Small contract machining shops can't find people to feed a CNC lathe or mill through the evening. They need a compact robot cell that takes sawn blanks from a table, loads the machine and brings the finished parts back. It is bought through machine dealers and moved from one machine to another, so it travels as one unit.

Operators refill the table during the shift without unlocking a gate, and the arm must stop before they reach it. A trapped person must be freed while the drives are shut off. Work changes between round and flat parts without a fitter. Wet parts and hands drip coolant. It is a middle-priced product.

The maker is a machine builder with its own sheet-metal shop. At this volume it can't pay for press tools or casting dies, and work longer than about 600 mm must wait for its one gantry mill.

| Need | Target or limit |
|---|---|
| Volume | 150 a year |
| Load at the tool flange, hand included | 12 kg |
| Workpiece | 10 kg |
| Reach, first axis to wrist | at least 1,300 mm |
| Swing from table to machine, 170°, fully loaded | within 2 s |
| Repeatability | ±0.1 mm |
| Round blanks | 90 to 125 mm across, 30 mm high; at least 10 on the table |
| Table height | 850 to 1,050 mm |
| Floor space, arm parked, without the operator's panel | 1,750 x 1,750 mm |
| Height, arm parked | 2,400 mm |
| Mass | 700 kg |
| Push on the top of any guard | 500 N |
| Tool flange | ISO 9409-1-40-4-M6 |
| Supply | 400 V three-phase, 16 A; air at 6 bar |
| Machine tool | 24 V signals, two stop channels each way |

# The design

**1. Lean the arm away from the table.** The arm must reach deep into the machine, then fold back over a table close beside it. An overhead gantry would do both, but it needs a frame above the machine and can't travel as one unit. An upright arm always carries its shoulder 150 mm ahead of the first axis. I tilt the seat 15° away from the table. Facing the machine, the shoulder then lies 150 cos 15° + 450 sin 15° = 261 mm ahead of the seat's centre; facing the table, only 28 mm. The price is that gravity now also loads the swivel axis.

**2. Links for the reach, light ones at the far end.** The offset is 150 mm, the upper arm 600 mm, and the forearm 690 mm with a 140 mm rise: 150 + 600 + 704 = 1,454 mm to the wrist. A forked upper arm would be stiffer, but it would block the fold. Mine runs along one side, so elbow and forearm swing past it. Base, turret and upper arm are cast iron. Elbow housing and forearm are aluminium A356, because each kilogram in the forearm costs about 11 N m at the shoulder (9.81 x 1.1 m).

**3. Reducers chosen by backlash.** One arc minute at 1,454 mm is 0.42 mm, so ordinary planetary gearheads are out. Cycloidal units drive the first three axes and lighter strain wave units the wrist. Units one and four are hollow, for the harness. I estimate upper arm, elbow, forearm and wrist at 27, 24, 12 and 4 kg, with the 12 kg load centred 150 mm beyond the flange. At the shoulder that is 9.81 x (27 x 0.3 + 24 x 0.65 + 12 x 1.1 + 4 x 1.33 + 12 x 1.55) = 597 N m. The table takes the arm at full stretch, and for the roll axis the hand bent square to the forearm:

| Axis | Motor, total ratio | Holding: needs / has, N m | Accelerating: needs / has, N m |
|---|---|---|---|
| Swivel | 1.5 kW, 89:1 | 195 / 357 | 540 / 1,072 |
| Shoulder | 1.5 kW, 145.6:1 | 597 / 594 | 950 / 1,500 |
| Elbow | 750 W, 108:1 | 211 / 220 | 390 / 610 |
| Roll | 200 W, 75:1 | 31 / 36 | peak 98 |
| Bend | 200 W, 80:1 | 31 / 38 | peak 96 |
| Twist | 100 W, 50:1 | centred load / 12 | peak 34 |

The shoulder is 3 N m short for long waits at full stretch, so its brake takes those until a stronger drive is chosen. The bend motor turns fastest: 470°/s ÷ 6 x 80 = 6,267 rpm, of 6,500 allowed.

**4. The roll bearing sets the pace.** It carries 124 N m at rest, stretched out and loaded. At 4, 3 and 5 rad/s² on the first three axes it sees 233 N m upward and 81 sideways, together 247 of its 258 N m. A larger bearing would weigh on the shoulder, so the controller limits acceleration instead. A 170° swing still takes 2 x √(2.97 / 4) = 1.7 s.

**5. One hand at a time.** A double gripper would save a trip, but a second gripper with fingers weighs about 2.3 kg, out of the part's share. I use a quick-change coupling and park two spare hands on coned pins. The three-jaw hand grips 108 to 128 mm. Its parked twin has the fingers one hole further in and grips 88 to 108 mm. A two-jaw hand takes flat work. With 1,800 N of grip and friction of 0.15, the jaws hold 270 N; in mid-swing at full stretch a 10 kg part pulls about 240 N, outward pull, weight and braking together. That margin is thin, and the grip is still to be tested. The two-jaw hand has none: its 1,080 N hold only 162 N. A flung part could hit someone, so every gripper must hold twice that pull: 2 x 240 / 0.15 = 3,200 N. Neither kind does. Half the stroke would double the force, but then it would take four three-jaw hands to span 88 to 128 mm. So bigger grippers have to be chosen, and their adapters, fingers and rests worked out anew. The added weight comes off the part. A holding valve on each gripper shuts the air in if a tube bursts.

**6. A table that drains.** Twelve pockets of 126 mm lie in 8 mm aluminium plates on a folded stainless hood, with a rib under each of the three rows. In them a blank under 108 mm could lie too far off centre for its hand, which opens to 108 mm. For those a second front plate with 14 pockets of 109 mm is stowed under the table, and goes on with four screws. There a blank can lie at most 0.5 mm too far off, which the fingers' 2 mm lead-in takes up. It has no pin holes, so work that uses them needs the first plate back, again with four screws. The top is at 960 mm. A drawer magazine would hold more, but needs another drive. With closed floors the pockets and the 26 pin holes between them would hold coolant, so each drains through the hood. A pocket's drain is a slot that runs out under its edge, so that a blank can't seal it. The second plate's third row has no slots and drains through the pin holes' drains, where a 108 mm blank can all but seal the middle one; the hood needs a slot there too. A tray with a drain hose lies under them all and under the parked hands.

**7. Open front, two walls.** An interlocked gate would have to be opened at every refill. Instead a laser scanner watches the open front, and two walls with 6 mm polycarbonate windows close the left and the rear. Scanner, stop buttons and the machine's own stop act on two channels through a safety controller and two contactors. The scanner can't see behind the pedestal; the machine's front and a site fence must close that corner. A key and a held button on the arm's base lift one brake at a time with the drives off. On the cell's 24 V alone they wouldn't work with the isolator open, and a trapped person would stay trapped. So a 24 V battery in the cabinet feeds them. Its 1.2 Ah are, on paper, 1.5 hours of the strongest brake's 0.8 A.

**8. A light cabinet, bolted down.** The cabinet is 3 mm sheet on eight square posts, with the controller low inside. A hard stop can lift a front foot with about 2.3 kN, an estimate still to be tested. Each of the four cabinet feet therefore takes two M8 floor anchors, and the cell must not run without them.

**Cables and air**
- The harness rises through the first reducer, a side duct, the hollow upper arm, a second duct and the fourth reducer. It lies slack, in a loop in the base and in waves in the upper arm; the last motor's cables wind in a two-turn spiral round the wrist pivot.
- Power and signal connectors differ in size, so they can't be swapped.
- Valves and regulator hang outside the rear wall, where the arm can't reach. Coiled tubes run from forearm to coupling.

**Making 150 a year**
- Cabinet, pedestal, table and wall sheets: laser-cut, folded where needed and welded, with no press tools. The 20 mm seat plate is milled 2 mm deep across a 290 mm band after welding, on the gantry mill, since the welds distort it.
- Cabinet posts, wall frames and skids: sawn tube.
- Links, ducts, their lids and the forearm's covers: sand-cast, with draft and machining stock. The upper arm is over 600 mm long and goes on the gantry mill. With the seat that makes 300 jobs a year there, and whether the mill has the hours is still to be worked out.
- Plastic covers and pendant shells: ABS with walls of 3 to 4 mm, from simple moulds. The wrist cap is sintered nylon.
- Wrist housing and fingers: milled. Swivel gears: hobbed and case-hardened, their bores ground.
- Bought: servos, reducers, controller, safety devices, coupling and grippers.

**Assembly and service**
1. Weld cabinet and pedestal, mill the seat, coat, fit the feet.
2. Fit controller, release battery and electrical panel through the door opening, then the table.
3. Close the base's plug plate on the bench, because it will face the cabinet. Bolt the base down and build the arm up axis by axis; at each one thread the harness, plug the motor, tension the belt if there is one, and close the covers.
4. Set each axis' zero with a pin gauge.
5. Add hands, walls, door and scanner. Anchor the feet on site.
6. The encoders' backup cell is changed from outside, under a screw cap, and the release battery through the cabinet's door, when its contact reports it weak.

**Check against the brief**

The stronger grippers aren't in the model that follows yet, and they hold up its release.

| Target | Verdict |
|---|---|
| 12 kg at the flange | missed by 3 N m for long holds at full stretch, where the shoulder needs 597 N m and its motor holds 594, on estimated masses; the shoulder needs a stronger motor, and the links must be weighed, since its reducer, rated at 600 N m, has only 3 N m in hand and the elbow only 9; moving the load is to be tested, with only 4% in hand at the roll bearing |
| 10 kg workpiece | missed: the 3.2 kg hand leaves 8.8 kg, and stronger grippers leave less; a steel blank of 125 x 30 mm weighs 2.9 kg, so does the buyer need the full 10? |
| Reach | met, 1,454 mm of at least 1,300 |
| Swing | met by calculation, 1.7 s of the 2 s allowed, at constant acceleration; softer ramps are to be tested |
| Repeatability | to be tested; the swivel's spur pair has 0.15 mm of backlash, up to 0.14 mm at the wrist, so points are approached from one side |
| Blanks | met: 12 pockets of 126 mm for blanks from 108 mm up, and 14 of 109 mm on the second plate for those from 90 to 108 mm, where 10 are asked; but missed for blanks of about 108 mm, where the two hands' ranges meet without overlap, so the new grippers and fingers must provide one |
| Table height | met, 960 mm, within 850 to 1,050 |
| Floor space | met, 1,562 x 1,523 mm of 1,750 x 1,750, from stop button to turret cover and from front post to air regulator |
| Height | met, 2,119 mm of 2,400 |
| Mass | estimated at 643 kg; to be tested on the scales |
| Travel as one unit | not shown: the lifting points and the balance on them have to be worked out, and each new site needs its own floor anchors |
| 500 N on a wall | to be tested; an end post sees 94 MPa, but the bolted joints aren't worked out |
| Tool flange | met: four M6 on a 40 mm circle, 25 mm recess |
| Supply | met: 2,800 W is about 4 A a phase, of 16 |
| Brake release | to be tested, also on the battery with the isolator open |
| Coolant | missed at the plates' four lifting holes, which have closed floors and keep 2.5 ml each, so they need flush plugs; elsewhere to be tested: pockets, pin holes and parked hands all drain into the tray, but its floor is flat and may keep some back, so it should fall toward the drain |
| Machine signals, stopping before contact, hand change | to be tested; the scanner's stop field must first be sized from the arm's stopping time |
| Price | not costed; parts and shop hours must be priced before release |

Another hazard stays open: far out in the shoulder's range the arm can strike table and cabinet. Only the controller's zones prevent that. With a brake lifted by key they don't act, and fixed stops couldn't help, since the hand must reach the table. A sling or prop must hold the arm before a brake is lifted, and a sign on the seat below the key says so. Neither sling nor prop is in the model yet; one has to be chosen and kept on the cell, within reach of whoever frees a trapped person.

design.py (build123d, millimetres) builds the pieces and their assembly, and ends with product, the parts list, where each made piece names the folder of its shop programs. Its other words: bodies: what moves as one, the first standing still; joins: how the copies of a body hold; joints: a tree, each at 0 in the pose drawn; stops: copies that meet at the end of a range; loops: pins that close a linkage; couples: gears, screws, belts and cables; cables: drawn only; order: each copy with the way it comes from, and how far; show: about six seconds of the product at work; beside: lies by the product; carries: the load of its use; yearly: how many are made in a year; spec: the ratings, loads, sizes and flows of such a product; drives: what moves each axis; tools: tool points with their payload. Part 1 of 7:

FILE: design.py
"""Machine-tending cell: a cabinet with a parts table, two windowed walls, and a six-axis 12 kg arm on a leaning seat."""
import math
from bisect import bisect
from collections import namedtuple
from functools import cache
from itertools import accumulate

from build123d import *


X, Y, Z = Vector(1, 0, 0), Vector(0, 1, 0), Vector(0, 0, 1)
UP, DOWN = (Align.CENTER, Align.CENTER, Align.MIN), (Align.CENTER, Align.CENTER, Align.MAX)
CUT = Mode.SUBTRACT

# ---------------------------------------------------------------- standards
PITCH = {3: 0.5, 4: 0.7, 5: 0.8, 6: 1, 8: 1.25, 10: 1.5, 16: 2}
TAP_DRILL = {3: 2.5, 4: 3.3, 5: 4.2, 6: 5, 8: 6.8, 10: 8.5, 16: 14}
CLEARANCE = {3: 3.4, 4: 4.5, 5: 5.5, 6: 6.6, 8: 9, 10: 11, 16: 17.5}
COUNTERBORE = {3: 6.5, 4: 8, 5: 10, 6: 11, 8: 15, 10: 18, 16: 26}
CAP_HEAD = {3: (5.5, 2.5), 4: (7, 3), 5: (8.5, 4), 6: (10, 5), 8: (13, 6), 10: (16, 8), 16: (24, 14)}  # ISO 4762: across, key
BUTTON_HEAD = {3: (5.7, 2), 4: (7.6, 2.5), 5: (9.5, 3), 6: (10.5, 4), 8: (14, 5), 10: (17.5, 6)}  # ISO 7380: across, key
NUT = {4: (7, 3.2), 5: (8, 4.7), 6: (10, 5.2), 8: (13, 6.8), 10: (16, 8.4), 16: (24, 14.8)}  # ISO 4032: across flats, high
CLINCH = {4: (7.9, 2, 5.4), 6: (11, 4, 8.7)}  # self-clinching nuts: across, high, hole
KEY = {8: (3, 1.2), 11: (4, 1.5), 14: (5, 2), 16: (5, 2)}  # DIN 6885 by shaft: wide, proud
FIT = 0.04  # play of a spigot in its bore
STOCK = 3  # machining allowance of the castings
DRAFT = 2
LEAD_IN = 0.8  # chamfer at the mouth of each seat
DOWEL, ZERO_PIN = 5, 4  # locating dowels; the two pins of the gauge that finds an axis' zero
GASKET, GASKET_FITTED = 1, 0.8  # rubber under the arm's metal covers, squeezed by a fifth
# Its plastic covers stand on foam, squeezed by a third; their screws tighten on collared steel sleeves that reach down to the casting
PLASTIC_COVERS, SOFT_GASKET, SOFT_FITTED = ("Turret cover", "Motor cup", "Elbow cover", "Wrist cap"), 2, 1.3
COVER_SLEEVE, SLEEVE_COLLAR, COVER_GRIP = {4: (4.3, 5.8, 7.6), 5: (5.3, 7, 9.6)}, 1, 4  # by screw: bore, shank, collar; the collar's height; from the head to the rim

# ---------------------------------------------------------------- the arm's skeleton
# Each link's frame has x forward, z up and y toward the upper arm's side.
SEAT_AT, SEAT_TILT = (666, 730, 650), 15
SHOULDER_OUT, SHOULDER_UP, UPPER_LENGTH, ROLL_UP, FORE_LENGTH, FLANGE_OUT = 150, 450, 600, 140, 690, 100
SHOULDER_POSE, ELBOW_POSE, BEND_POSE = 22, 9, 74

BASE = Pos(SEAT_AT) * Rot(0, SEAT_TILT, 0) * Rot(0, 0, 180)
UPPER = BASE * Pos(SHOULDER_OUT, 0, SHOULDER_UP) * Rot(0, SHOULDER_POSE, 0)
ELBOW = UPPER * Pos(0, 0, UPPER_LENGTH) * Rot(0, ELBOW_POSE, 0)
FORE = ELBOW * Pos(FORE_LENGTH, 0, ROLL_UP)
WRIST = FORE * Rot(0, BEND_POSE, 0)
TOOL = WRIST * Pos(FLANGE_OUT, 0, 0) * Rot(0, 90, 0)
WORLD = Location()


def seat(at, way, across=None):
    """A place whose z points along way."""
    return Location(Plane(at, x_dir=across or (Y if abs(way.X) > 0.9 else X), z_dir=way))


def spread(count, start=0):
    return tuple(start + 360 * k / count for k in range(count))


def ring(pcd, angles, z=0, on=WORLD):
    return [on * Rot(0, 0, a) * Pos(pcd / 2, 0, z) for a in angles]


def sideways(points, y, way):
    """Places at points (x, z) on the plane y."""
    return [seat((x, y, z), way) for x, z in points]


def corners(x, y):
    return [(-x, -y), (x, -y), (x, y), (-x, y)]


# ---------------------------------------------------------------- servos and reducers
Servo = namedtuple("Servo", "name torque square corner pilot pcd screw flange shaft reach frame cap bearing grams lead")
BIG = Servo("AC servo motor 1.5 kW 200 V, 4.8 N m, 6000 rpm at most, 100 square, with 24 V brake and absolute encoder",
            4.8, 100, 134, 80, 115, 8, 12, 16, 30, 113, 22, (20, 42, 10), 5800, 8)
MID = Servo("AC servo motor 750 W 200 V, 2.4 N m, 6000 rpm at most, 80 square, with 24 V brake and absolute encoder",
            2.4, 80, 104, 70, 90, 5, 10, 14, 30, 100, 20, (17, 35, 8), 3100, 8)
SMALL = Servo("AC servo motor 200 W 200 V, 0.64 N m, 6500 rpm at most, 60 square, with 24 V brake and absolute encoder",
              0.64, 60, 80, 50, 70, 4, 8, 11, 22, 78, 17, (15, 28, 6), 1200, 5)
TINY = Servo("AC servo motor 100 W 200 V, 0.32 N m, 6500 rpm at most, 40 square, with 24 V brake and absolute encoder",
             0.32, 40, 53, 30, 46, 3, 6, 8, 20, 68, 18, (10, 19, 4), 480, 5)
PILOT_HIGH, SHAFT_SHOULDER, SHAFT_SCREW = 2.5, 4, 4
ENCODER_LEAD, PLUG_WALL, PLUG_NOSE = 4, 2.5, 5  # each motor has a keyed, latching plug for its power lead and one for encoder and brake

# A reducer's output face lies on z = 0 and its case below. flange: across, from, to; bolts and taps: circle, thread, angles;
# hub: the input's diameter, from, to; bore: the hollow shaft's, or the motor shaft's; sunk: depth of the case screws' heads.
Reducer = namedtuple("Reducer", "name ratio rated peak body nose length flange bolts sunk output taps hub bore grams")
RED1 = Reducer("cycloidal reducer, hollow unit 50, 32.5 to 1, 490 N m", 32.5, 490, 1225, 194, 4, 68, (232, -34, -10), (215, 8, spread(12, 15)), 0, 180,
               (144, 10, tuple(s * a for a in (52, 75, 98, 120) for s in (1, -1))), (66, -68, 10), 42, 14600)
RED2 = Reducer("cycloidal reducer, unit 60, 145.6 to 1, 600 N m", 145.6, 600, 1500, 138, 4, 69, (183, -30, -7), (164, 8, spread(12, 15)), 9, 126,
               (84, 10, spread(8, 22.5)), (30, -81, -34), BIG.shaft, 8900)
RED3 = Reducer("cycloidal reducer, unit 25, 108 to 1, 245 N m", 108, 245, 610, 100, 4, 58, (133, -24, -6), (118, 6, spread(12, 15)), 7, 90,
               (66, 8, spread(8, 22.5)), (26, -67, -28), MID.shaft, 3800)
RED4 = Reducer("strain wave reducer, hollow unit 25, 50 to 1, 39 N m, tilting moment 258 N m", 50, 39, 98, 90, 3, 48, (115, -21, -12), (102, 4, spread(12, 15)), 0, 76,
               (57, 5, spread(8, 22.5)), (42, -54, -1), 29, 2100)
RED5 = Reducer("strain wave reducer, high-torque unit 20, 80 to 1, 44 N m, 96 N m peak, 6500 rpm at most", 80, 44, 96, 74, 12, 34, (92, -34, -25), (83, 4, spread(8)), 0, 64,
               (54, 4, tuple(s * a for a in (68, 90, 112) for s in (1, -1))), (24, -29, -14), 0, 1200)  # the belt runs between its case screws
RED6 = Reducer("strain wave reducer, flat unit 17, 50 to 1, 16 N m", 50, 16, 34, 54, 3, 34, (70, -28, -4), (62, 3, spread(6, 30)), 4, 46,
               (38, 3, spread(8, 22.5)), (16, -29, -12), TINY.shaft, 620)
# The roll reducer's bearing carries 124 N m with the arm stretched out under full load, and 20.3, 18.4 and 10.8 more for each rad/s2 of the first three axes.
# The controller's load model limits the three together: here to these, which give 233 N m upward and 81 sideways, 247 in all; a lighter or nearer load goes faster.
ACCELERATIONS = {"swivel": 4, "shoulder": 3, "elbow": 5}
HUB_TAPS = {RED1.name: (54, 5), RED4.name: (35.5, 3)}  # six threads in a hollow input's end: circle, thread

GEAR_MODULE, PINION_TEETH, GEAR_TEETH, GEAR_WIDTH, PINION_WIDTH = 1.5, 24, 66, 14, 27
BACKLASH = 0.075  # off the teeth of each wheel; of the pair's 0.15, hardening takes 0.05 at most and the pilots' play 0.06
BELT_PITCH, BELT_WIDTH, BELT_LAND = 5, 9, 0.57  # HTD 5M
PULLEY_TEETH, HOLLOW_TEETH, PULLEY_LONG, PULLEY_MIDDLE, HOLLOW_LONG = 20, 30, 19, 12.5, 25
HOLLOW_SKIRT = (46, 3)  # centres the hollow pulley on the reducer's input: across, long
ROLL_BELT, ROLL_CENTRES, BEND_BELT, BEND_CENTRES = 45, 49.4, 80, 150  # teeth, and the distance that they give

# ---------------------------------------------------------------- base and turret
FOOT_SQUARE, FOOT_HIGH, FOOT_BOLTS, BASE_HIGH, BASE_RECESS = 270, 22, 220, 228, 236
BASE_ROWS = [(10, -118, 118, -118, 118, 2.7, 0), (70, -121, 121, -121, 121, 2.6, 0), (150, -129, 129, -129, 129, 2.25, 0), (205, -135, 135, -135, 135, 2, 0),
             (236, -136, 136, -136, 136, 2, 0)]
BASE_ROOM = [(-3, -95, 95, -95, 95, 2, 0), (20, -97, 97, -97, 97, 2.1, 0), (50, -109, 109, -109, 109, 2.6, 0), (120, -115, 115, -115, 115, 2.4, 0),
             (156, -112, 112, -112, 112, 2.1, 0)]
PLUG_FACE, PLUG_UP, PLUG_PLATE, PLUG_WINDOW, PLUG_THICK = 140, 92, (124, 124), (100, 104), 3  # the window clears the corners of the ring nuts by 4
# The arm's two connectors differ in size, so that neither plug fits the other's socket; their leads pass over the board
Connector = namedtuple("Connector", "thread nose lead x")
POWER, SIGNALS, SOCKET_UP, BOARD_DOWN = Connector(36, 34, 20, -22), Connector(28, 26, 13, 24), 25, 20
# A second plate of that size, on the base's free side, carries the brake release, the encoders' cell, and the unions for air and sensors
RELEASE_AT, BATTERY_AT, UNIONS_AT = [(-28, 30), (28, 30)], (0, 4), [(23 * (k - 1.5), -30) for k in range(4)]  # axis key and button; three tubes and the sensors
UNION, SENSOR_SOCKET, BACKUP_CELL, CELL_FLOOR = 12, (16, 12), (14.5, 50.5), -41  # threads: a union's, the socket's and its plug's; an AA cell; its seat in the holder
AIR_BUSH_Y = -205  # where tubes and sensor lead come up through the seat
Seal = namedtuple("Seal", "shaft outside wide")
SWIVEL_SEAL, TUBE_SEAL = Seal(200, 240, 15), Seal(40, 52, 7)  # between base and turret; under the first axis' gear room
STOP_RADIUS, STOP_BUFFER, STOP_LUG = 153, (22, 24), 12  # the first axis' buffer meets the base's lug at 171 degrees either way
GREASE_PORTS = [(12, 43), (12, -43)]  # into the gear room and out of it, under the turret's cover
SWIVEL_FACE, SWIVEL_MOTOR_Z, TURRET_DECK, TURRET_SKIRT = 214, 254, 350, 230
SWIVEL_MOTOR_X = -GEAR_MODULE * (PINION_TEETH + GEAR_TEETH) / 2
TUB_ROWS = [(223, -134, 134, -134, 134, 2, 0), (250, -137, 133, -133, 133, 2.15, 0), (283, -139, 120, -106, 106, 2.9, 0), (315, -139, 108, -95, 95, 3.6, 0),
            (357, -139, 100, -93, 93, 4, 0)]
TUB_ROOM = [(34, 52, 30), (-71, 27, 55), (-71, -27, 55), (34, -52, 30)]
DECK_OPENING, DECK_LIP = [(25, 52, 30), *TUB_ROOM[1:3], (25, -52, 30)], 12  # the lip carries the cover's front edge
NECK_ROWS = [(238, 50, 128, -46, 50, 3, 0), (270, 54, 170, -48, 53, 3, 0), (320, 62, 208, -50, 56, 3.4, 0), (380, 72, 224, -50, 57, 3.6, 0), (440, 74, 226, -50, 57, 3.6, 0)]
NECK_ROOM = [(272, 74, 156, -38, 42, 3, 0), (320, 74, 196, -40, 46, 3.4, 0), (358, 78, 208, -40, 46, 3.4, 0)]
BARREL_R, BARREL_BACK, BARREL_ROOM, SHOULDER_FACE, SHOULDER_MOTOR_Y = 93, -55, 140, 92, 6
BARREL_FLAT = 62  # the barrel is flat toward the deck, so that the cover lifts off
LUG = [(132, 553, 13), (105, 545, 13), (125, 505, 20)]  # transport lug on the barrel
LUG_FACE = 50
DUCT_PAD, DUCT_PAD_Y, DUCT_WAY = (-120, -2, 282, 350), 106, (-61, 316)
# its rear stands a little high, over the first motor's encoder
TURRET_COVER_ROWS = [(-135, -51, 51, 0, 28, 3, 0), (-128, -66, 66, 0, 34, 3, 0), (-118, -79, 79, 0, 41, 3, 0), (-80, -89, 89, 0, 53, 3, 0),
                     (-20, -91, 91, 0, 63, 3, 0), (20, -91, 91, 0, 65, 3, 0), (60, -88, 88, 0, 58, 3, 0)]
TURRET_COVER_STEP = (-48, 36, 86, 50)  # a squarer shoulder on each side: from, to, half as wide, high
MOTOR_CUP_LONG, MOTOR_CUP_RIM, MOTOR_CUP_END, COVER_WALL = 135, 172, 66, 3
# cable tubes: outside, inside, long, and the cone at the tip (narrower by, long), which on the first is the 3 mm lead-in that DIN 3760 asks for its seal
TUBE1, TUBE4, TUBE_COLLAR = (TUBE_SEAL.shaft, 35, 114, (3, 5)), (26, 22, 95, (1.5, 1)), (4, 2.5)  # their collars: wider by, high

# ---------------------------------------------------------------- upper arm and its two cable ducts
UPPER_PARTING, UPPER_OUTSIDE, ELBOW_FACE = 140, 184, 100
UPPER_ROWS = [(18, -70, 78, 97, 179, 4, 140), (93, -51, 94, 98, 178, 4, 140), (170, -31, 97, 100, 176, 4, 140), (280, -22, 90, 103, 175, 4, 140),
              (390, -26, 75, 105, 176, 4, 140), (485, -36, 60, 105, 178, 4, 140), (546, -47, 59, 105, 179, 4, 140), (590, -57, 58, 105, 179, 4, 140)]
# the upper arm's hollow
UPPER_ROOM = [(35, -32, 38, 116, 168, 3, 140), (100, -36, 78, 110, 170, 3.5, 140), (170, -23, 89, 108, 168, 4, 140), (280, -14, 82, 111, 167, 4, 140),
              (390, -18, 67, 113, 168, 4, 140), (485, -27, 51, 114, 170, 3.5, 140), (575, -27, 29, 122, 168, 3, 140)]
Hub = namedtuple("Hub", "z radius face floor seal collar")  # seal: its outside; collar: the duct's, which carries the sleeve that the seal runs on
LOW_HUB, HIGH_HUB = Hub(0, 84, SHOULDER_FACE, 112, 115, 98), Hub(UPPER_LENGTH, 69, ELBOW_FACE, 118, 95, 78)
SEAL_WIDE, SLEEVE_WALL, HUB_PILOT = 8, 1, 3
# A hatch half-way along the inner side carries the harness's tie
HATCH_MIDDLE, HATCH, HATCH_WINDOW, HATCH_THICK, HATCH_TIE = (32, ELBOW_FACE, UPPER_LENGTH / 2), (56, 92), (38, 56), 3, (30, 28)  # tie: inside, its middle under the hatch
FIXTURE_HEAD = (16, 4)  # room under the reducers' seats for the heads of the screws that hold the arm while it is milled
DUCT_BACK, DUCT_SPLIT, DUCT_TOP, DUCT_WALL, LID_EDGE = 188, 214, 240, 5, 15
SHOULDER_DUCT = [(SHOULDER_OUT, SHOULDER_UP, 79), (-70, 525, -150), (-112, 348, 24), (-112, 300, 24), (-20, 344, 70), (165, 215, -148)]
SHOULDER_LID_SCREWS = [(206, 490), (123, 513), (76, 444), (26, 395), (-28, 369), (-122, 358), (-122, 290), (8, 291), (74, 345), (138, 374), (203, 405)]
ELBOW_DUCT = [(0, 0, 68), (190, 3, -114), (120, 133, 32), (190, -95, 269)]  # its outer corner is square, to leave the sand
ELBOW_LID_SCREWS = [(22, -54), (62, 8), (80, 66), (130, 113), (64, 133), (4, 86), (-40, 30), (-47, -35)]
CROWN_HIGH, CROWN_INSET = 2.5, 19  # each lid has a raised field, which on the shoulder's ends in an arc
SHOULDER_CROWN = [*SHOULDER_DUCT[:2], (-76, 339, 35), (-25, 366, 87), SHOULDER_DUCT[-1]]
CROWN_SCREWS = [(10, 318), (-67, 334)]  # they close two threads for a user's cable clamp
ELBOW_ROOT, ELBOW_WAY = [(119, 132, 28), (72, 104, 28)], (96, 118)
SHOULDER_DOWELS, ELBOW_DOWELS = [(DUCT_WAY[0] + x, DUCT_WAY[1]) for x in (-38, 38)], [(114, 146), (78, 90)]  # they centre the ducts' collars

# ---------------------------------------------------------------- elbow
ELBOW_SIDE = [(0, 0, 78), (120, 0, -38), (182, 80, 28), (182, 180, 28), (85, 38, 168)]
ELBOW_HALF, ELBOW_FAR, ELBOW_WALL, ELBOW_EDGE, ELBOW_MOTOR_Y, BRACKET_PAD = 76, -73, 7, 20, 28, 40
NOSE_R, NOSE_END, ROLL_FACE, ROLL_MOTOR_X, BRACKET_THICK = 72, 252, 255, 166, 4
ELBOW_COVER_SCREWS = [(20, -64), (-62, -26), (-66, 80), (-1, 170), (90, 195), (192, 188), (120, 49)]
SIDE_PLATE, SIDE_PLATE_THICK = [(174, 172, 12), (96, 174, 12), (72, 104, 32), (160, 86, 12), (176, 130, 12)], 6
SIDE_PLATE_SCREWS = [(174, 172), (96, 174), (160, 86), (176, 130)]
PAD_SCREWS = [(66, 178), (-4, 128), (-47, 89), (121, 65), (103, 65), (185, 98)]  # they close the threads that take a user's valves and brackets
ELBOW_RIB, ELBOW_RIB_ANGLES = (140, 158, 7), (135, 159)  # across the back's rounded edge: from and to (radii of the back), half as wide
ELBOW_CUP, ELBOW_LID_HIGH = (62, 40), 16

# ---------------------------------------------------------------- forearm and wrist
FORE_ROOT, FORE_SPLIT, FORK_HALF, FORK_DEEP, FORE_TIP = ROLL_FACE - FORE_LENGTH, 50, 37, -102, 60
FORE_ROWS = [(-443, -72, 72, -72, 72, 2, 0), (-410, -70, 70, -71, 71, 2.5, 0), (-340, -62, 62, -70, 66, 4, 0), (-244, -55, 55, -70, 68, 5, 0),
             (-160, -53, 53, -70, 82, 5.5, 0), (-70, -56, 56, -71, 83, 5.5, 0), (FORE_TIP, -FORE_TIP, FORE_TIP, -71, 83, 5.5, 0)]
FORE_WALL, ROOT_WALL, NEAR_COVER_END, FAR_COVER_END, COVER_CAST_WALL, COVER_STOCK = 7, 12, -412, -218, 4, 2
FORE_WINDOW, MOTOR_WINDOW, CHEEK_POCKET, BULKHEAD_HOLE = (-392, -118, 33), (70, 66), (-99, -49, -38, 38), 70
NEAR_COVER_SCREWS = [(52.5, 0), *[(x, s * z) for x, z in ((22, 47.5), (-30, 50.5), (-102, 46.5), (-204, 45.5), (-304, 48.5), (-398, 48)) for s in (1, -1)], (-402, 0)]
FAR_COVER_SCREWS = [(53.5, 0), *[(x, s * z) for x, z in ((20, 49.5), (-70, 49.5), (-206, 46)) for s in (1, -1)]]
PORTS, PORT_Y, PORT_WALL = [(-320, 20 - 13 * k) for k in range(4)], 67, 10  # air to close, open and release the hand; its sensors' cable
SPARE_PORTS, SPARE_PORT_Y = [(x - 13, z - 6.5) for x, z in PORTS[:3]], PORT_Y - 2  # a second row, plugged
BEND_PLATE, BEND_FACE = (104, 68, 4), -25
ROOT_RING = (68, 32, 4)  # spreads the load of the forearm's screws over the cast wall
WRIST_HALF, WRIST_R, WRIST_BACK, WRIST_FRONT, WRIST_NOSE, WRIST_ROOM, TWIST_FACE = 35, 60, -38, 46, 62, (43, 8.5), 90
WRIST_BEARING, PIVOT_FACE, PIVOT_BORE = (65, 85, 10), 32, 38  # 6813
WRIST_CHANNEL, WRIST_CHANNEL_END = (10, 29, -10, 10, 8.5), -8  # the last motor's cables, from the pivot to its plugs under the cap
WRIST_LOOP, WRIST_LOOP_TURNS, WRIST_LOOP_Y = (39, 21), 2, 60  # under the near cover they lie in a spiral round the pivot: its outer and inner radius
CAP_SCREWS, CAP_REACH = corners(24, 32), 68
FLANGE_D, FLANGE_PCD, FLANGE_RECESS = 50, 40, 25  # ISO 9409-1-40-4-M6
DIAMOND_PIN = (6.02, 5.98, 6, 1.5)  # the recess centres the coupling, and this pin only clocks it: shank, head, the length of each, its lands

# ---------------------------------------------------------------- hands
COUPLING_D, MASTER_HIGH, TOOL_PLATE_HIGH, TOOL_PLATE_PCD = 66, 30, 22, 50
COUPLING_PINS, COUPLING_PIN = ring(54, (90, 270), MASTER_HIGH), 6  # they clock the hand and carry its torque
MODULE_FACE, MODULE_WAY, MASTER_PORT_Z, PLATE_PORT_Z = -42, -36.5, 16, 41  # the air and signal modules
MODULE_PORTS = (9, 3, -3, -9)  # close, open, release, sensors
ADAPTER_D, ADAPTER_HIGH, GRIPPER_D, GRIPPER_HIGH, GRIPPER_PCD = 112, 12, 120, 50, 94
DOWEL_SLOT = (DOWEL + FIT, 0.5)  # of two dowels one enters a reamed hole in the adapter or duct, the other a slot that points at it: wide, travel each way
SLOT_OUTLINE = [(0, s * DOWEL_SLOT[1], DOWEL_SLOT[0] / 2) for s in (-1, 1)]
JAW_WIDE, JAW_HIGH, JAW_PROUD, JAW_STROKE, JAW_HOLES, PISTON_STROKE = 20, 20, 4, 10, (37, 57), 10
FINGER_WIDE, FINGER_FOOT, FINGER_HIGH, FINGER_FROM, FINGER_FACE, FINGER_BACK = 26, 16, 70, 30, 64, 78  # they grip 108 to 128 across
FINGER_STEP, FINGER_LEAD = 10, (2, 3)  # in a jaw's second pair of holes they grip 88 to 108, for turned parts; the tip's lead-in
FINGER_TEETH, TOOTH_PITCH, FINGER_ROUND = 4, 5.5, 6.5  # ridges that hold an oily blank
ADAPTER_Z = MASTER_HIGH + TOOL_PLATE_HIGH
GRIPPER_Z = ADAPTER_Z + ADAPTER_HIGH
JAW_Z = GRIPPER_Z + GRIPPER_HIGH + JAW_PROUD
JAW_ANGLES = spread(3, 180)
HOLDING_VALVE, HOLDING_Z, GRIPPER_FLAT = (32, 18, 12), GRIPPER_Z + 14, 57  # on each gripper's two ports; it shuts the air in when a tube fails
TWIN_BODY = (150, 60, 42)  # the parked two-jaw gripper
REST_PIN, REST_SHANK, REST_PIN_HIGH = 8, 6, 11  # two coned pins locate each parked hand
REST_PLAY = 0.2  # of a pin in the hand's hole
GRIPPER_RESTS, TWIN_RESTS = ring(70, (120, 240), GRIPPER_Z + GRIPPER_HIGH), [Pos(55 * s, 23 * s, TWIN_BODY[2]) for s in (1, -1)]

# ---------------------------------------------------------------- cabinet and table
CAB_HALF, CAB_DEEP, CAB_BOTTOM, CAB_TOP, SHEET, DECK = 480, 1065, 105, 905, 3, 669
TABLE_LEFT, TABLE_RIGHT, TABLE_TOP, GRID_THICK, TABLE_MOUTH = -404, 368, 960, 8, (-339, 305, 833)
DOOR_OPENING, DOOR_GAP, DOOR_SHEET, DOOR_DEEP = (-404, 386, 157, 607), 2, 2, 20
HINGE_Z, HINGE_OUT, LOCK_X, LOCK_Z, HANDLE_AT, HANDLE_SIZE = (196, 561), 7, 341, (232, 532), (286, 380), (74, 143)
POST = 40
PANEL, PANEL_Y, PANEL_FLANGE, PANEL_POST, RAIL_Z, RAIL_X, RAIL_LONG = (700, 216, 2), 260, 18, 325, 480, 50, 530  # over the controller, just behind the door
POSTS = [(-426, 23), (408, 23), (-457, 1042), (457, 1042), (457, 235), (457, 900), *[(s * PANEL_POST, PANEL_Y + PANEL[2] + POST / 2) for s in (-1, 1)]]
SKID, SKID_X, SKID_END = (150, 60, 4), (-337, 375), 10
FEET = [(-340, 50), (-340, 1000), (415, 70), (415, 1000)]
ANCHOR, ANCHOR_PITCH, ANCHOR_SEAT = 8, 54, (17, 13)  # on site each of these feet is bolted to the floor: thread, centres; the seat of a washer, across and high
PEDESTAL_PLAN = [(CAB_HALF, 215), (546, 215), (812, 580), (812, 1000), (CAB_HALF, 1000)]
PEDESTAL_BOTTOM, PEDESTAL_SHEET, SEAT_PLATE, PEDESTAL_FOOT = 125, 5, 20, (785, 765)
SEAT_FACING, SEAT_PAD = 2, FOOT_SQUARE + 20  # a band across the seat is milled flat after welding, and left bare
SEAT_THICK = SEAT_PLATE - SEAT_FACING
ISOLATOR_ALONG, ISOLATOR_Z, LAMP_AT, RING_NUT = 66, 580, (432, 706), 5
BLANK, SMALL_BLANK, GRID_PITCH, GRID_MIDDLE = (125, 30), (110, 30), 146, -24
POCKETS = [(GRID_MIDDLE + GRID_PITCH * k, 140) for k in (-2, -1, 0, 1, 2)] + [(GRID_MIDDLE + GRID_PITCH * k, 295) for k in (-1.5, -0.5, 0.5, 1.5)]
FILLED, RINGS, RING_BORE = POCKETS[:3], POCKETS[5:8], 100
SMALL_POCKETS = [(GRID_MIDDLE + 245 * k, 640) for k in (-1, 0, 1)]
PIN_HOLES = [(GRID_MIDDLE + 55 * k, y) for k in range(-6, 7) for y in (440, 510)]
PIN_HOLE, DRAIN_HOLE, DRAIN_SLOT = 26, 8, (49, 61)  # drains through the hood; a pocket's slot, from and to (off its middle), crosses the pocket's edge in either front plate
SECOND_POCKET, SECOND_POCKETS = 109, POCKETS + [(GRID_MIDDLE + GRID_PITCH * k, 470) for k in (-2, -1, 0, 1, 2)]  # the second front plate, for blanks under 108
RESTS, TWIN_AT = [(240, 880), (60, 930), (-120, 930)], (-294, 765)  # the spare hand lies in the first rest, and two are free
GRID_SEAM, LIFT_HOLE, LIFT_X = 560, 20, (TABLE_LEFT + 56, TABLE_RIGHT - 56)
HOOD_SLOTS, HOOD_SLOT_Z, HOOD_SLOT_HIGH = [(478, 690), (758, 924)], 930, 12
TRAY, TRAY_Z, TRAY_HIGH, TRAY_SHEET, DRAIN_AT, DRAIN_Z, DRAIN = (100, 1030), 850, 25, 1.5, (310, 980), 750, (12, 9, 25)  # catches what drips from pockets, pin holes and parked hands
ENTRY_X, MACHINE_LEAD, AIR_HOLE, LEAD_GROMMET, DRAIN_GROMMET = 164, 12, 20, (12, 4), (20, 14)  # grommets: hole, bore
TABLE_RIB_Y, TABLE_RIB_HIGH = sorted({y for _, y in POCKETS + SMALL_POCKETS}), 50  # one under each row of blanks
DOOR_STOP, FOAM, FOAM_FITTED = 13, (10, 6), 4  # the door's edge presses on foam all round
DOOR_FRAME = (POSTS[0][0] + POST / 2, POSTS[1][0] - POST / 2, DOOR_OPENING[2] - DOOR_GAP, DOOR_OPENING[3] + DOOR_GAP)  # inside two posts and two rails
MAINS_AT, MACHINE_AT, LEAD_AT, SCANNER_LEAD_AT, LEAD_D = (200, 900), (20, 900), (-452, 150), (463, 140), 21
FAN_AT, FAN_SIZE, FAN_HIGH, FAN_HOLES, FILTER_HIGH, OUTLET_AT = (215, 130), 120, 25, corners(52.5, 52.5), 8, (220, 540)
CONTROLLER, CONTROLLER_AT = (369, 490, 186), (-60, 340)
RELEASE_BATTERY = (48, 110, 150)  # beside the controller; it feeds the brake release when the isolator is open
BATTERY_ON_FLOOR = Pos(-276, 160, CAB_BOTTOM + SHEET)
BATTERY_STUDS = [Pos(0, s * (RELEASE_BATTERY[1] / 2 + 8), 0) for s in (-1, 1)]
BATTERY_FIXINGS = [BATTERY_ON_FLOOR * p for p in BATTERY_STUDS]
# Devices on the 35 mm rail (name, wide, high, deep, grams, colour, x of each copy)
Device = namedtuple("Device", "name wide high deep grams colour places")
BREAKER = Device("circuit breaker 3 pole 400 V 16 A for 35 mm rail", 54, 86, 70, 340, "white plastic", (236,))
CONTACTOR = Device("safety contactor 3 pole 400 V 18 A, with a mirror contact and a make contact 24 V 6 A, coil 24 V, for 35 mm rail", 45, 80, 92, 480, "grey plastic", (184, 137))
INLET = Device("covered mains terminal block, 5 ways with earth, 400 V 32 A, for 35 mm rail", 40, 56, 46, 90, "grey plastic", (285,))
SUPPLY = Device("power supply 400 V to 24 V 240 W for 35 mm rail", 62, 124, 117, 950, "aluminium", (80,))
SAFETY = Device("safety controller 24 V, 20 inputs and 8 outputs, two channels, for 35 mm rail", 45, 100, 114, 300, "yellow plastic", (22,))
MODULE = Device("fieldbus module 24 V with 16 inputs and outputs, for 35 mm rail", 50, 100, 70, 190, "light grey plastic", (-28,))
INTERFACE = Device("terminal block for the machine tool, 24 ways on two levels, with two relay terminals 24 V, for 35 mm rail", 70, 80, 64, 260, "grey plastic", (-92,))
TERMINALS = Device("terminal block, 12 ways, with earth terminals and a 4 A fuse for each 24 V lead, for 35 mm rail", 74, 56, 46, 150, "grey plastic", (-166,))
BOARD_AT, EARTH_AT, LUG_THICK = (-275, RAIL_Z), (-290, 560), 0.8
# The air set hangs on the outside of the rear wall, by the corner, where the arm can't reach
VALVES_AT, VALVE_X, REGULATOR_AT, WALL_ENTRY_AT = (290, 550), (-36, -12, 12, 36), (420, 550), (290, 430)
ENTRY_WAYS = list(zip((4, 4, 4, 5, 4, 4), ring(12, spread(6))))  # three tubes, the valves' two leads and the pressure switch's
TUBE_ENTRY_X = 600  # on the pedestal's back
STOP_BOX_AT, STOP_BOX, STOP_SPOUT, STOP_LEAD_Z = (400, 800), (68, 44), 12, 600  # a fixed stop button outside the side wall; its lead enters the cabinet's side
CELL_BOARD, ARM_BOARD, BOARD_THICK, BOARD_CORNER, BOARD_MARGIN, STANDOFF = (100, 70), (84, 56), 1.6, 2, 5, 10
CELL_BOARD_PLUGS = [(x, 27) for x in (30, 10, -10, -30)]  # supply, signals, valves, lamp
MACHINE_TERMINAL = (29, -28)
ARM_BOARD_PLUGS = [(x, y) for x in (-24, 24, 0) for y in (13, -13)]  # motors 1 to 6
RELEASE_PLUG, BATTERY_PLUG = (15, 4), (-24, 4)

# ---------------------------------------------------------------- walls
WALL_BOTTOM, WALL_TOP, WALL_GAP, WALL_TUBE, SKIN, MID_RAIL = 122, 2115, 62, (50, 40, 3), 2, 880
WALL_X, WALL_Y = -CAB_HALF - WALL_GAP, CAB_DEEP + WALL_GAP  # inner faces
SIDE_POSTS, REAR_POSTS = (-260, 750), (440, -490)  # the free end, then the end at the column
WINDOW, WINDOW_FRAME, WINDOW_UP, PANE, PANE_HOLE, WINDOW_Y, WINDOW_X = (755, 990), (840, 1075), 1520, 6, 9, 271, -3
STUDS = [(s * 399, 233 * k) for s in (1, -1) for k in range(-2, 3)] + [(328 * k, s * 516) for s in (1, -1) for k in (-1, 0, 1)]
WALL_BOLT_Z, SIDE_BOLTS, REAR_BOLTS, SPACER_D, KEY_HOLE = (WALL_BOTTOM + WALL_TUBE[1] / 2, MID_RAIL), (200, 700), (-390, 390), 40, 20
COLUMN_SCREW_Z, COLUMN_SIDE, COLUMN_REAR, COLUMN_LAP = (180, 540, 1045, 1550, 2055), 797, -520, 11  # the column laps over both skins
WALL_STUD_Y = -222  # a stud with its nut at the side wall's foot

# ---------------------------------------------------------------- scanner and pendant
SCANNER_AT, SCANNER_FLOOR, SCANNER_HOOD, SCANNER_SHEET, SCANNER_LEG, SCANNER_FOOT = (548, -92), 35, 201, 5, 62, 15
STAND_AT, STAND_FOOT, STAND_TUBE, STAND_WALL = (-657, -836), (260, 10), 25, 1.5
PENDANT_SIZE, PENDANT_THICK, PENDANT_SPLIT, PENDANT_YAW, PENDANT_TILT = (302, 240), 46, 34, 48, 29
SCREEN, SCREEN_Y, BUTTON_Y, BUTTON_PITCH, HOOK_X, CRADLE_SHEET, LEAD_X = (230, 172), -13, 94, 82, 68, 2, -100
PENDANT_BACK_Z = 900
STOP_THREAD, ENABLING_AT = 16, (-122, 20)  # a light stop button; the enabling switch lies on the back, under the left hand's fingers
STRAP_STUD_Y, STRAP_STUD_Z = 62, 20
PENDANT = Pos(*STAND_AT, PENDANT_BACK_Z) * Rot(0, 0, PENDANT_YAW) * Rot(PENDANT_TILT, 0, 0) * Pos(-18, 26, 0)

# ---------------------------------------------------------------- where the drives sit, each in the frame of the link that carries it
SHOULDER = Pos(SHOULDER_OUT, 0, SHOULDER_UP)
RED1_AT = seat((0, 0, SWIVEL_FACE), Z)
RED2_AT = SHOULDER * seat((0, SHOULDER_FACE, 0), Y)
RED3_AT = seat((0, ELBOW_FACE, 0), Y)
RED4_AT = seat((ROLL_FACE, 0, ROLL_UP), X)
RED5_AT = seat((0, BEND_FACE, 0), Y)
RED6_AT = seat((TWIST_FACE, 0, 0), X)
MOTOR1_AT = seat((SWIVEL_MOTOR_X, 0, SWIVEL_MOTOR_Z), -Z)
MOTOR2_AT = SHOULDER * seat((0, SHOULDER_MOTOR_Y, 0), Y)
MOTOR3_AT = seat((0, ELBOW_MOTOR_Y, 0), Y)
MOTOR4_AT = seat((ROLL_MOTOR_X, 0, ROLL_UP - ROLL_CENTRES), X)
MOTOR5_AT = seat((-BEND_CENTRES, -FORE_SPLIT, 0), -Y)
MOTOR6_AT = RED6_AT * Pos(0, 0, -RED6.length)
GEAR_AT = RED1_AT * Pos(0, 0, RED1.hub[2])
HOLLOW_PULLEY_AT = RED4_AT * Pos(0, 0, RED4.hub[1]) * Rot(180, 0, 0)
BEND_PULLEY_AT = seat((0, -FORE_SPLIT - SHAFT_SHOULDER, 0), -Y)
PLUG_AT = seat((PLUG_FACE, 0, PLUG_UP), X)
PLATE_AT = PLUG_AT * Pos(0, 0, GASKET_FITTED)
SERVICE_AT = Rot(0, 0, -90) * PLUG_AT
SERVICE_PLATE_AT = SERVICE_AT * Pos(0, 0, GASKET_FITTED)
HATCH_AT = seat(HATCH_MIDDLE, -Y)
ARM_BOARD_AT = PLATE_AT * seat((0, -BOARD_DOWN, PLUG_THICK - 2 * STANDOFF), -Z)
PARKED = [Pos(x, y, TABLE_TOP + GRIPPER_Z + GRIPPER_HIGH) * Rot(180, 0, 90) for x, y in RESTS]
SPARE = PARKED[0]
TWIN = Pos(*TWIN_AT, TABLE_TOP + TWIN_BODY[2]) * Rot(180, 0, 0)
TWIN_PLATE = TWIN * Rot(0, 0, 90) * Pos(0, 0, -ADAPTER_Z)
HOLDING_VALVES = [hand * seat((-side, 0, HOLDING_Z), -X) for hand, side in ((TOOL, GRIPPER_FLAT), (SPARE, GRIPPER_FLAT), (TWIN_PLATE, TWIN_BODY[1] / 2))]
SIDE_SKIN_AT = seat((WALL_X - WALL_TUBE[0] - SKIN, 0, 0), X)  # x runs back along the wall, y up, z into the cell
REAR_SKIN_AT = seat((0, WALL_Y + WALL_TUBE[0] + SKIN, 0), -Y)
WINDOWS = [SIDE_SKIN_AT * Pos(WINDOW_Y, WINDOW_UP), REAR_SKIN_AT * Pos(WINDOW_X, WINDOW_UP)]
SCANNER = Pos(*SCANNER_AT, SCANNER_FLOOR) * Rot(0, 0, 30)
FACET = Vector(*PEDESTAL_PLAN[2]) - Vector(*PEDESTAL_PLAN[1])
ISOLATOR = seat(Vector(*PEDESTAL_PLAN[1], ISOLATOR_Z) + FACET.normalized() * ISOLATOR_ALONG, FACET.normalized().cross(Z), FACET)
PANEL_AT = seat((0, PANEL_Y, 0), -Y)  # x right, y up, z toward the door
AIR_SET = seat((0, WALL_Y + WALL_TUBE[0] + SKIN, 0), Y, -X)  # x left, y up, z away from the wall
WALL_ENTRY, TUBE_ENTRY = AIR_SET * Pos(WALL_ENTRY_AT), seat((TUBE_ENTRY_X, PEDESTAL_PLAN[3][1], WALL_ENTRY_AT[1]), Y, -X)
CELL_STOP, STOP_LEAD_ENTRY = SIDE_SKIN_AT * seat((*STOP_BOX_AT, 0), -Z), seat((-CAB_HALF, STOP_BOX_AT[0], STOP_LEAD_Z), -X)
OUTLETS = [seat((s * OUTLET_AT[0], CAB_DEEP, OUTLET_AT[1]), Y) for s in (-1, 1)]

# Each axis has a reamed hole on either side of its seam. A gauge's two pins enter both only at the axis' zero, where the encoder is set;
# at the sixth axis its second pin goes in the flange's dowel hole
ZERO_PLACES = {"base": [seat((-137, 0, 216), -X)],
               "turret": [seat((-137, 0, 238), -X), seat((SHOULDER_OUT + BARREL_R, 40, SHOULDER_UP), X)],
               "upper arm": [seat((LOW_HUB.radius, 104, 0), X), seat((-HIGH_HUB.radius, 112, UPPER_LENGTH), -X)],
               "elbow": [seat((-80, 48, 0), -X), seat((236, 0, ROLL_UP + NOSE_R + 1), Z)],
               "forearm": [seat((FORE_ROOT + ROOT_WALL / 2, 0, NOSE_R + 1), Z), seat((0, (FORK_HALF + FORE_SPLIT) / 2, FORE_TIP), Z)],
               "wrist": [seat((0, 28, WRIST_R + 1), Z)]}

# ---------------------------------------------------------------- screws
# places: under each head, z toward the head; grip: from there to the thread's mouth.
# The arm's screws are class 12.9 and go in with thread locker, but dry at the plastic covers, which it would crack. Thin sheet isn't tapped: it has clinch nuts.
Screws = namedtuple("Screws", "d length grip frame places head", defaults=("ISO4762",))
BUTTON = "ISO7380"


def board_holes(size):
    return corners(size[0] / 2 - BOARD_MARGIN, size[1] / 2 - BOARD_MARGIN)


def case_screws(unit, at, frame, length):
    pcd, d, angles = unit.bolts
    _, low, high = unit.flange
    return Screws(d, length, high - low - unit.sunk, frame, ring(pcd, angles, high - unit.sunk, at))


def output_screws(unit, at, frame, length, grip):
    return Screws(unit.taps[1], length, grip, frame, ring(unit.taps[0], unit.taps[2], grip, at))


def motor_screws(motor, at, frame, length):
    return Screws(motor.screw, length, motor.flange, frame, ring(motor.pcd, spread(4, 45), motor.flange, at * Rot(180, 0, 0)))


def on_hands(places):
    return [hand * p for hand in (TOOL, SPARE) for p in places]


FINGERS, SPARE_JAWS = ([hand * Rot(0, 0, a) * Pos(0, 0, JAW_Z) for a in JAW_ANGLES] for hand in (TOOL, SPARE))
SPARE_FINGERS = [jaw * Pos(-FINGER_STEP, 0) for jaw in SPARE_JAWS]
TWIN_FINGERS = [TWIN * Rot(0, 0, a) * Pos(10, 0, TWIN_BODY[2] + JAW_PROUD) for a in (0, 180)]
FINGER_HOLES = [Pos(r, 0, FINGER_FOOT - 7) for r in JAW_HOLES]
ADAPTER_HOLES = ring(TOOL_PLATE_PCD, spread(4, 45), ADAPTER_Z + 6)
GRIPPER_HOLES = ring(GRIPPER_PCD, spread(3), -ADAPTER_Z, Rot(180, 0, 0))
PLATE_DOWELS, GRIPPER_DOWELS = ring(TOOL_PLATE_PCD, (90, 270), ADAPTER_Z), ring(GRIPPER_PCD, (90, 270), GRIPPER_Z)
SHAFT_ENDS = [BASE * MOTOR1_AT * Pos(0, 0, SHAFT_SHOULDER + PINION_WIDTH),
              *[at * Pos(0, 0, PULLEY_LONG) for at in (ELBOW * MOTOR4_AT * Pos(0, 0, SHAFT_SHOULDER), FORE * MOTOR5_AT * Pos(0, 0, SHAFT_SHOULDER), FORE * BEND_PULLEY_AT)]]
PLATE_HOLES = [Pos(x, y, PLUG_THICK) for x, y in corners(PLUG_PLATE[0] / 2 - 8, PLUG_PLATE[1] / 2 - 8)]
HOLDING_HOLES = [Pos(x, -4, HOLDING_VALVE[2]) for x in (-12, 12)]
WASHER = (20, 1.5)
WALL_OUT = WALL_TUBE[0] + SKIN
WALL_HOLES = [skin * seat((u, z, 0), -Z) for skin, along in ((SIDE_SKIN_AT, SIDE_BOLTS), (REAR_SKIN_AT, REAR_BOLTS)) for u in along for z in WALL_BOLT_Z]
FAN, INLET_FILTER = Pos(*FAN_AT, CAB_BOTTOM + SHEET), seat((*FAN_AT, CAB_BOTTOM), -Z)

SCREWS = {
    "Foot screw": Screws(16, 40, FOOT_HIGH - 1, BASE, [Pos(x, y, FOOT_HIGH - 1) for x, y in corners(FOOT_BOLTS / 2, FOOT_BOLTS / 2)]),
    "Bonding screw": Screws(5, 6, 0, BASE, sideways([(-15, FOOT_HIGH - 7)], FOOT_SQUARE / 2, Y), BUTTON),  # takes a user's earth strap

    "Plug plate screw": Screws(5, 12, PLUG_THICK, BASE, [PLUG_AT * p for p in PLATE_HOLES]),
    "Service plate screw": Screws(5, 12, PLUG_THICK, BASE, [SERVICE_AT * p for p in PLATE_HOLES]),
    "Swivel case screw": case_screws(RED1, RED1_AT, BASE, 40),
    "Swivel gear screw": Screws(5, 16, GEAR_WIDTH - 6, BASE, ring(HUB_TAPS[RED1.name][0], spread(6), GEAR_WIDTH - 6, GEAR_AT)),
    "Turret screw": output_screws(RED1, RED1_AT, BASE, 55, SWIVEL_MOTOR_Z - SWIVEL_FACE),
    "Stop screw": Screws(10, 40, STOP_BUFFER[1], BASE, [seat((0, -STOP_RADIUS, TURRET_SKIRT - STOP_BUFFER[1]), -Z)]),
    "Grease screw": Screws(6, 8, 0, BASE, [Pos(*GREASE_PORTS[1], SWIVEL_MOTOR_Z)]),
    "Swivel motor screw": motor_screws(BIG, MOTOR1_AT, BASE, 25),
    "Turret cover screw": Screws(5, 16, COVER_GRIP, BASE, [Pos(x, s * y, TURRET_DECK + COVER_GRIP) for x, y in ((-113, 73), (53, 81)) for s in (1, -1)]),
    "Shoulder case screw": case_screws(RED2, RED2_AT, BASE, 30),
    "Shoulder motor screw": motor_screws(BIG, MOTOR2_AT, BASE, 25),
    "Motor cup screw": Screws(5, 16, COVER_GRIP, BASE, ring(156, spread(4), COVER_GRIP, SHOULDER * seat((0, BARREL_BACK, 0), -Y))),
    "Lug screw": Screws(10, 16, 0, BASE, sideways([c[:2] for c in LUG[:2]], LUG_FACE, Y)),
    "Upper arm screw": output_screws(RED2, seat((0, SHOULDER_FACE, 0), Y), UPPER, 35, LOW_HUB.floor - SHOULDER_FACE),
    "Arm hatch screw": Screws(4, 10, HATCH_THICK, UPPER, [HATCH_AT * Pos(x, y, HATCH_THICK) for x, y in corners(HATCH[0] / 2 - 7, HATCH[1] / 2 - 7)], BUTTON),
    "Shoulder duct screw": Screws(6, 20, 9, BASE, sideways([(DUCT_WAY[0] + x, DUCT_WAY[1] + z) for x, z in corners(38, 16)], DUCT_PAD_Y + 9, Y)),
    "Shoulder lid screw": Screws(5, 25, 16, BASE, sideways(SHOULDER_LID_SCREWS, DUCT_SPLIT + 16, Y)),
    "Crown screw": Screws(5, 6, 0, BASE * Pos(0, GASKET_FITTED), sideways(CROWN_SCREWS, DUCT_TOP + CROWN_HIGH, Y), BUTTON),
    "Elbow case screw": case_screws(RED3, RED3_AT, ELBOW, 25),
    "Elbow motor screw": motor_screws(MID, MOTOR3_AT, ELBOW, 20),
    "Elbow screw": output_screws(RED3, seat((0, ELBOW_FACE, UPPER_LENGTH), Y), UPPER, 30, HIGH_HUB.floor - ELBOW_FACE),
    "Side plate screw": Screws(5, 16, SIDE_PLATE_THICK, ELBOW, sideways(SIDE_PLATE_SCREWS, ELBOW_HALF + SIDE_PLATE_THICK, Y)),
    "Pad screw": Screws(5, 6, 0, ELBOW, sideways(PAD_SCREWS, ELBOW_HALF, Y), BUTTON),
    "Elbow duct screw": Screws(6, 16, 10, ELBOW, sideways([(123, 134), (68, 102)], ELBOW_HALF + SIDE_PLATE_THICK + 10, Y)),
    "Elbow lid screw": Screws(5, 25, 16, ELBOW, sideways(ELBOW_LID_SCREWS, DUCT_SPLIT + 16, Y)),
    "Elbow cover screw": Screws(5, 16, COVER_GRIP, ELBOW, sideways(ELBOW_COVER_SCREWS, ELBOW_FAR - COVER_GRIP, -Y)),
    "Roll case screw": case_screws(RED4, RED4_AT, ELBOW, 16),
    "Hollow pulley screw": Screws(3, 30, HOLLOW_LONG, ELBOW, ring(HUB_TAPS[RED4.name][0], spread(6), HOLLOW_LONG, HOLLOW_PULLEY_AT)),
    "Roll motor screw": motor_screws(SMALL, MOTOR4_AT, ELBOW, 12),
    "Roll bracket screw": Screws(6, 16, BRACKET_THICK, ELBOW, sideways([(128, 150), (148, 132)], BRACKET_PAD - BRACKET_THICK, -Y)),
    "Forearm screw": output_screws(RED4, seat((FORE_ROOT, 0, 0), X), FORE, 25, ROOT_WALL + ROOT_RING[2]),
    "Bend case screw": Screws(4, 20, RED5.flange[2] - RED5.flange[1], FORE, ring(RED5.bolts[0], RED5.bolts[2], RED5.length, RED5_AT * Rot(180, 0, 0))),
    "Bend motor screw": motor_screws(SMALL, MOTOR5_AT, FORE, 12),
    "Bend plate screw": Screws(5, 12, BEND_PLATE[2], FORE, [MOTOR5_AT * Pos(x, y, BEND_PLATE[2]) for x, y in corners(43, 25)]),
    "Near cover screw": Screws(4, 12, 5, FORE, sideways(NEAR_COVER_SCREWS, FORE_SPLIT + 5, Y)),
    "Port screw": Screws(4, 6, 0, FORE * Pos(0, GASKET_FITTED), sideways(SPARE_PORTS, SPARE_PORT_Y, Y), BUTTON),
    "Far cover screw": Screws(4, 12, 5, FORE, sideways(FAR_COVER_SCREWS, -FORE_SPLIT - 5, -Y)),
    "Pivot screw": output_screws(RED5, RED5_AT, WRIST, 80, 74),
    "Wrist cap screw": Screws(4, 12, COVER_GRIP, WRIST, [seat((WRIST_BACK - COVER_GRIP, y, z), -X) for y, z in CAP_SCREWS]),
    "Twist motor screw": motor_screws(TINY, MOTOR6_AT, WRIST, 10),
    "Twist case screw": case_screws(RED6, RED6_AT, WRIST, 25),
    "Flange screw": output_screws(RED6, RED6_AT, WRIST, 12, 6.5),
    "Coupling screw": Screws(6, 30, 22, TOOL, ring(FLANGE_PCD, spread(4, 45), 22)),
    "Adapter screw": Screws(5, 16, 6, WORLD, on_hands(ADAPTER_HOLES)),
    "Gripper screw": Screws(6, 20, ADAPTER_HIGH, WORLD, on_hands(GRIPPER_HOLES)),
    "Holding valve screw": Screws(3, 16, HOLDING_VALVE[2] - 3, WORLD, [at * p * Pos(0, 0, -3) for at in HOLDING_VALVES for p in HOLDING_HOLES]),
    "Twin screw": Screws(5, 25, 16, TWIN, ring(TOOL_PLATE_PCD, spread(4, 45), 16)),
    "Finger screw": Screws(6, 16, FINGER_FOOT - 7, WORLD, [f * p for f in FINGERS + SPARE_FINGERS + TWIN_FINGERS for p in FINGER_HOLES]),
    "Shaft screw": Screws(SHAFT_SCREW, 10, WASHER[1], WORLD, [p * Pos(0, 0, WASHER[1]) for p in SHAFT_ENDS], BUTTON),
    "Table screw": Screws(6, 12, 2 * SHEET, WORLD, [seat((x, y, DECK - SHEET), -Z) for x in (TABLE_LEFT + 22, TABLE_RIGHT - 22) for y in (120, 620)]),
    "Grid screw": Screws(6, 16, GRID_THICK + SHEET, WORLD, [Pos(x, y, TABLE_TOP) for x in (TABLE_LEFT + 24, TABLE_RIGHT - 24)
                                                              for y in (28, GRID_SEAM - 22, GRID_SEAM + 22, CAB_DEEP - 28)], BUTTON),
    "Handle screw": Screws(5, 12, 4 + DOOR_SHEET, WORLD, sideways([(HANDLE_AT[0] + x, HANDLE_AT[1] + z) for x, z in corners(25, 60)], -4, -Y), BUTTON),
    "Lock screw": Screws(5, 8, 0, WORLD, sideways([(LOCK_X, z) for z in LOCK_Z], POST + SHEET + 3.1, Y), BUTTON),
    "Wall screw": Screws(10, 16, WALL_TUBE[2], WORLD, [p * Pos(0, 0, WALL_TUBE[2] - WALL_OUT) for p in WALL_HOLES]),
    "Column screw": Screws(6, 10, 2 * SKIN, WORLD,
                           [skin * seat((u, z, -SKIN), -Z) for skin, u in ((SIDE_SKIN_AT, COLUMN_SIDE), (REAR_SKIN_AT, COLUMN_REAR)) for z in COLUMN_SCREW_Z], BUTTON),
    "Scanner bracket screw": Screws(6, 16, SCANNER_SHEET + SHEET, WORLD, sideways([(CAB_HALF - 36, z) for z in (130, 180)], -SCANNER_SHEET, -Y), BUTTON),
    "Scanner screw": Screws(5, 25, SCANNER_FOOT, SCANNER, [seat((x, 0, -SCANNER_FOOT), -Z) for x in (-30, 30)]),
    "Controller screw": Screws(6, 12, 2 * SHEET, WORLD,
                               [Pos(CONTROLLER_AT[0] + x, CONTROLLER_AT[1] + y, CAB_BOTTOM + 2 * SHEET) for x in (-150, 60) for y in (-260, 260)]),
    "Rail screw": Screws(4, 6, 1, PANEL_AT, [Pos(x, RAIL_Z, 1) for x in (RAIL_X - 240, RAIL_X, RAIL_X + 240)], BUTTON),
    "Earth screw": Screws(4, 6, 2 * LUG_THICK, PANEL_AT, [Pos(*EARTH_AT, 2 * LUG_THICK)]),
    "Air set screw": Screws(4, 10, 4 + SKIN, AIR_SET, [Pos(x + s * half, y, 4) for (x, y), half in ((VALVES_AT, 56), (REGULATOR_AT, 32)) for s in (1, -1)]),
    "Stop box screw": Screws(4, 10, 4 + SKIN, CELL_STOP, [Pos(s * (STOP_BOX[0] / 2 + 7), 0, 4) for s in (1, -1)]),
    "Cell board screw": Screws(3, 6, BOARD_THICK, PANEL_AT, [Pos(BOARD_AT[0] + x, BOARD_AT[1] + y, STANDOFF - PANEL[2] + BOARD_THICK) for x, y in board_holes(CELL_BOARD)]),
    "Arm board screw": Screws(3, 6, BOARD_THICK, BASE, [ARM_BOARD_AT * Pos(x, y, BOARD_THICK) for x, y in board_holes(ARM_BOARD)]),
    "Fan screw": Screws(4, 40, FAN_HIGH + SHEET, WORLD, [FAN * Pos(x, y, FAN_HIGH) for x, y in FAN_HOLES]),
    "Outlet screw": Screws(4, 16, FILTER_HIGH + SHEET, WORLD, [at * Pos(x, y, FILTER_HIGH) for at in OUTLETS for x, y in FAN_HOLES]),
    "Isolator screw": Screws(4, 20, 5 + PEDESTAL_SHEET, ISOLATOR, [Pos(x, y, 5) for x, y in corners(24, 24)], BUTTON),
    "Pendant screw": Screws(4, 12, 4, PENDANT, [seat((x, y, PENDANT_SPLIT - 4), -Z) for x, y in corners(132, 98)]),
}


# ================================================================ features
# Holes run from each place down by depth. kind: drill and thread go through; tap, ream and spot (a flat-bottomed counterbore) are blind.
Holes = namedtuple("Holes", "kind d depth places")


def lowered(places, by):
    return [p * Pos(0, 0, -by) for p in places]


def clear(name, depth=None, skip=0):
    s = SCREWS[name]
    return Holes("drill", CLEARANCE[s.d], depth or s.grip, lowered(s.places, skip))
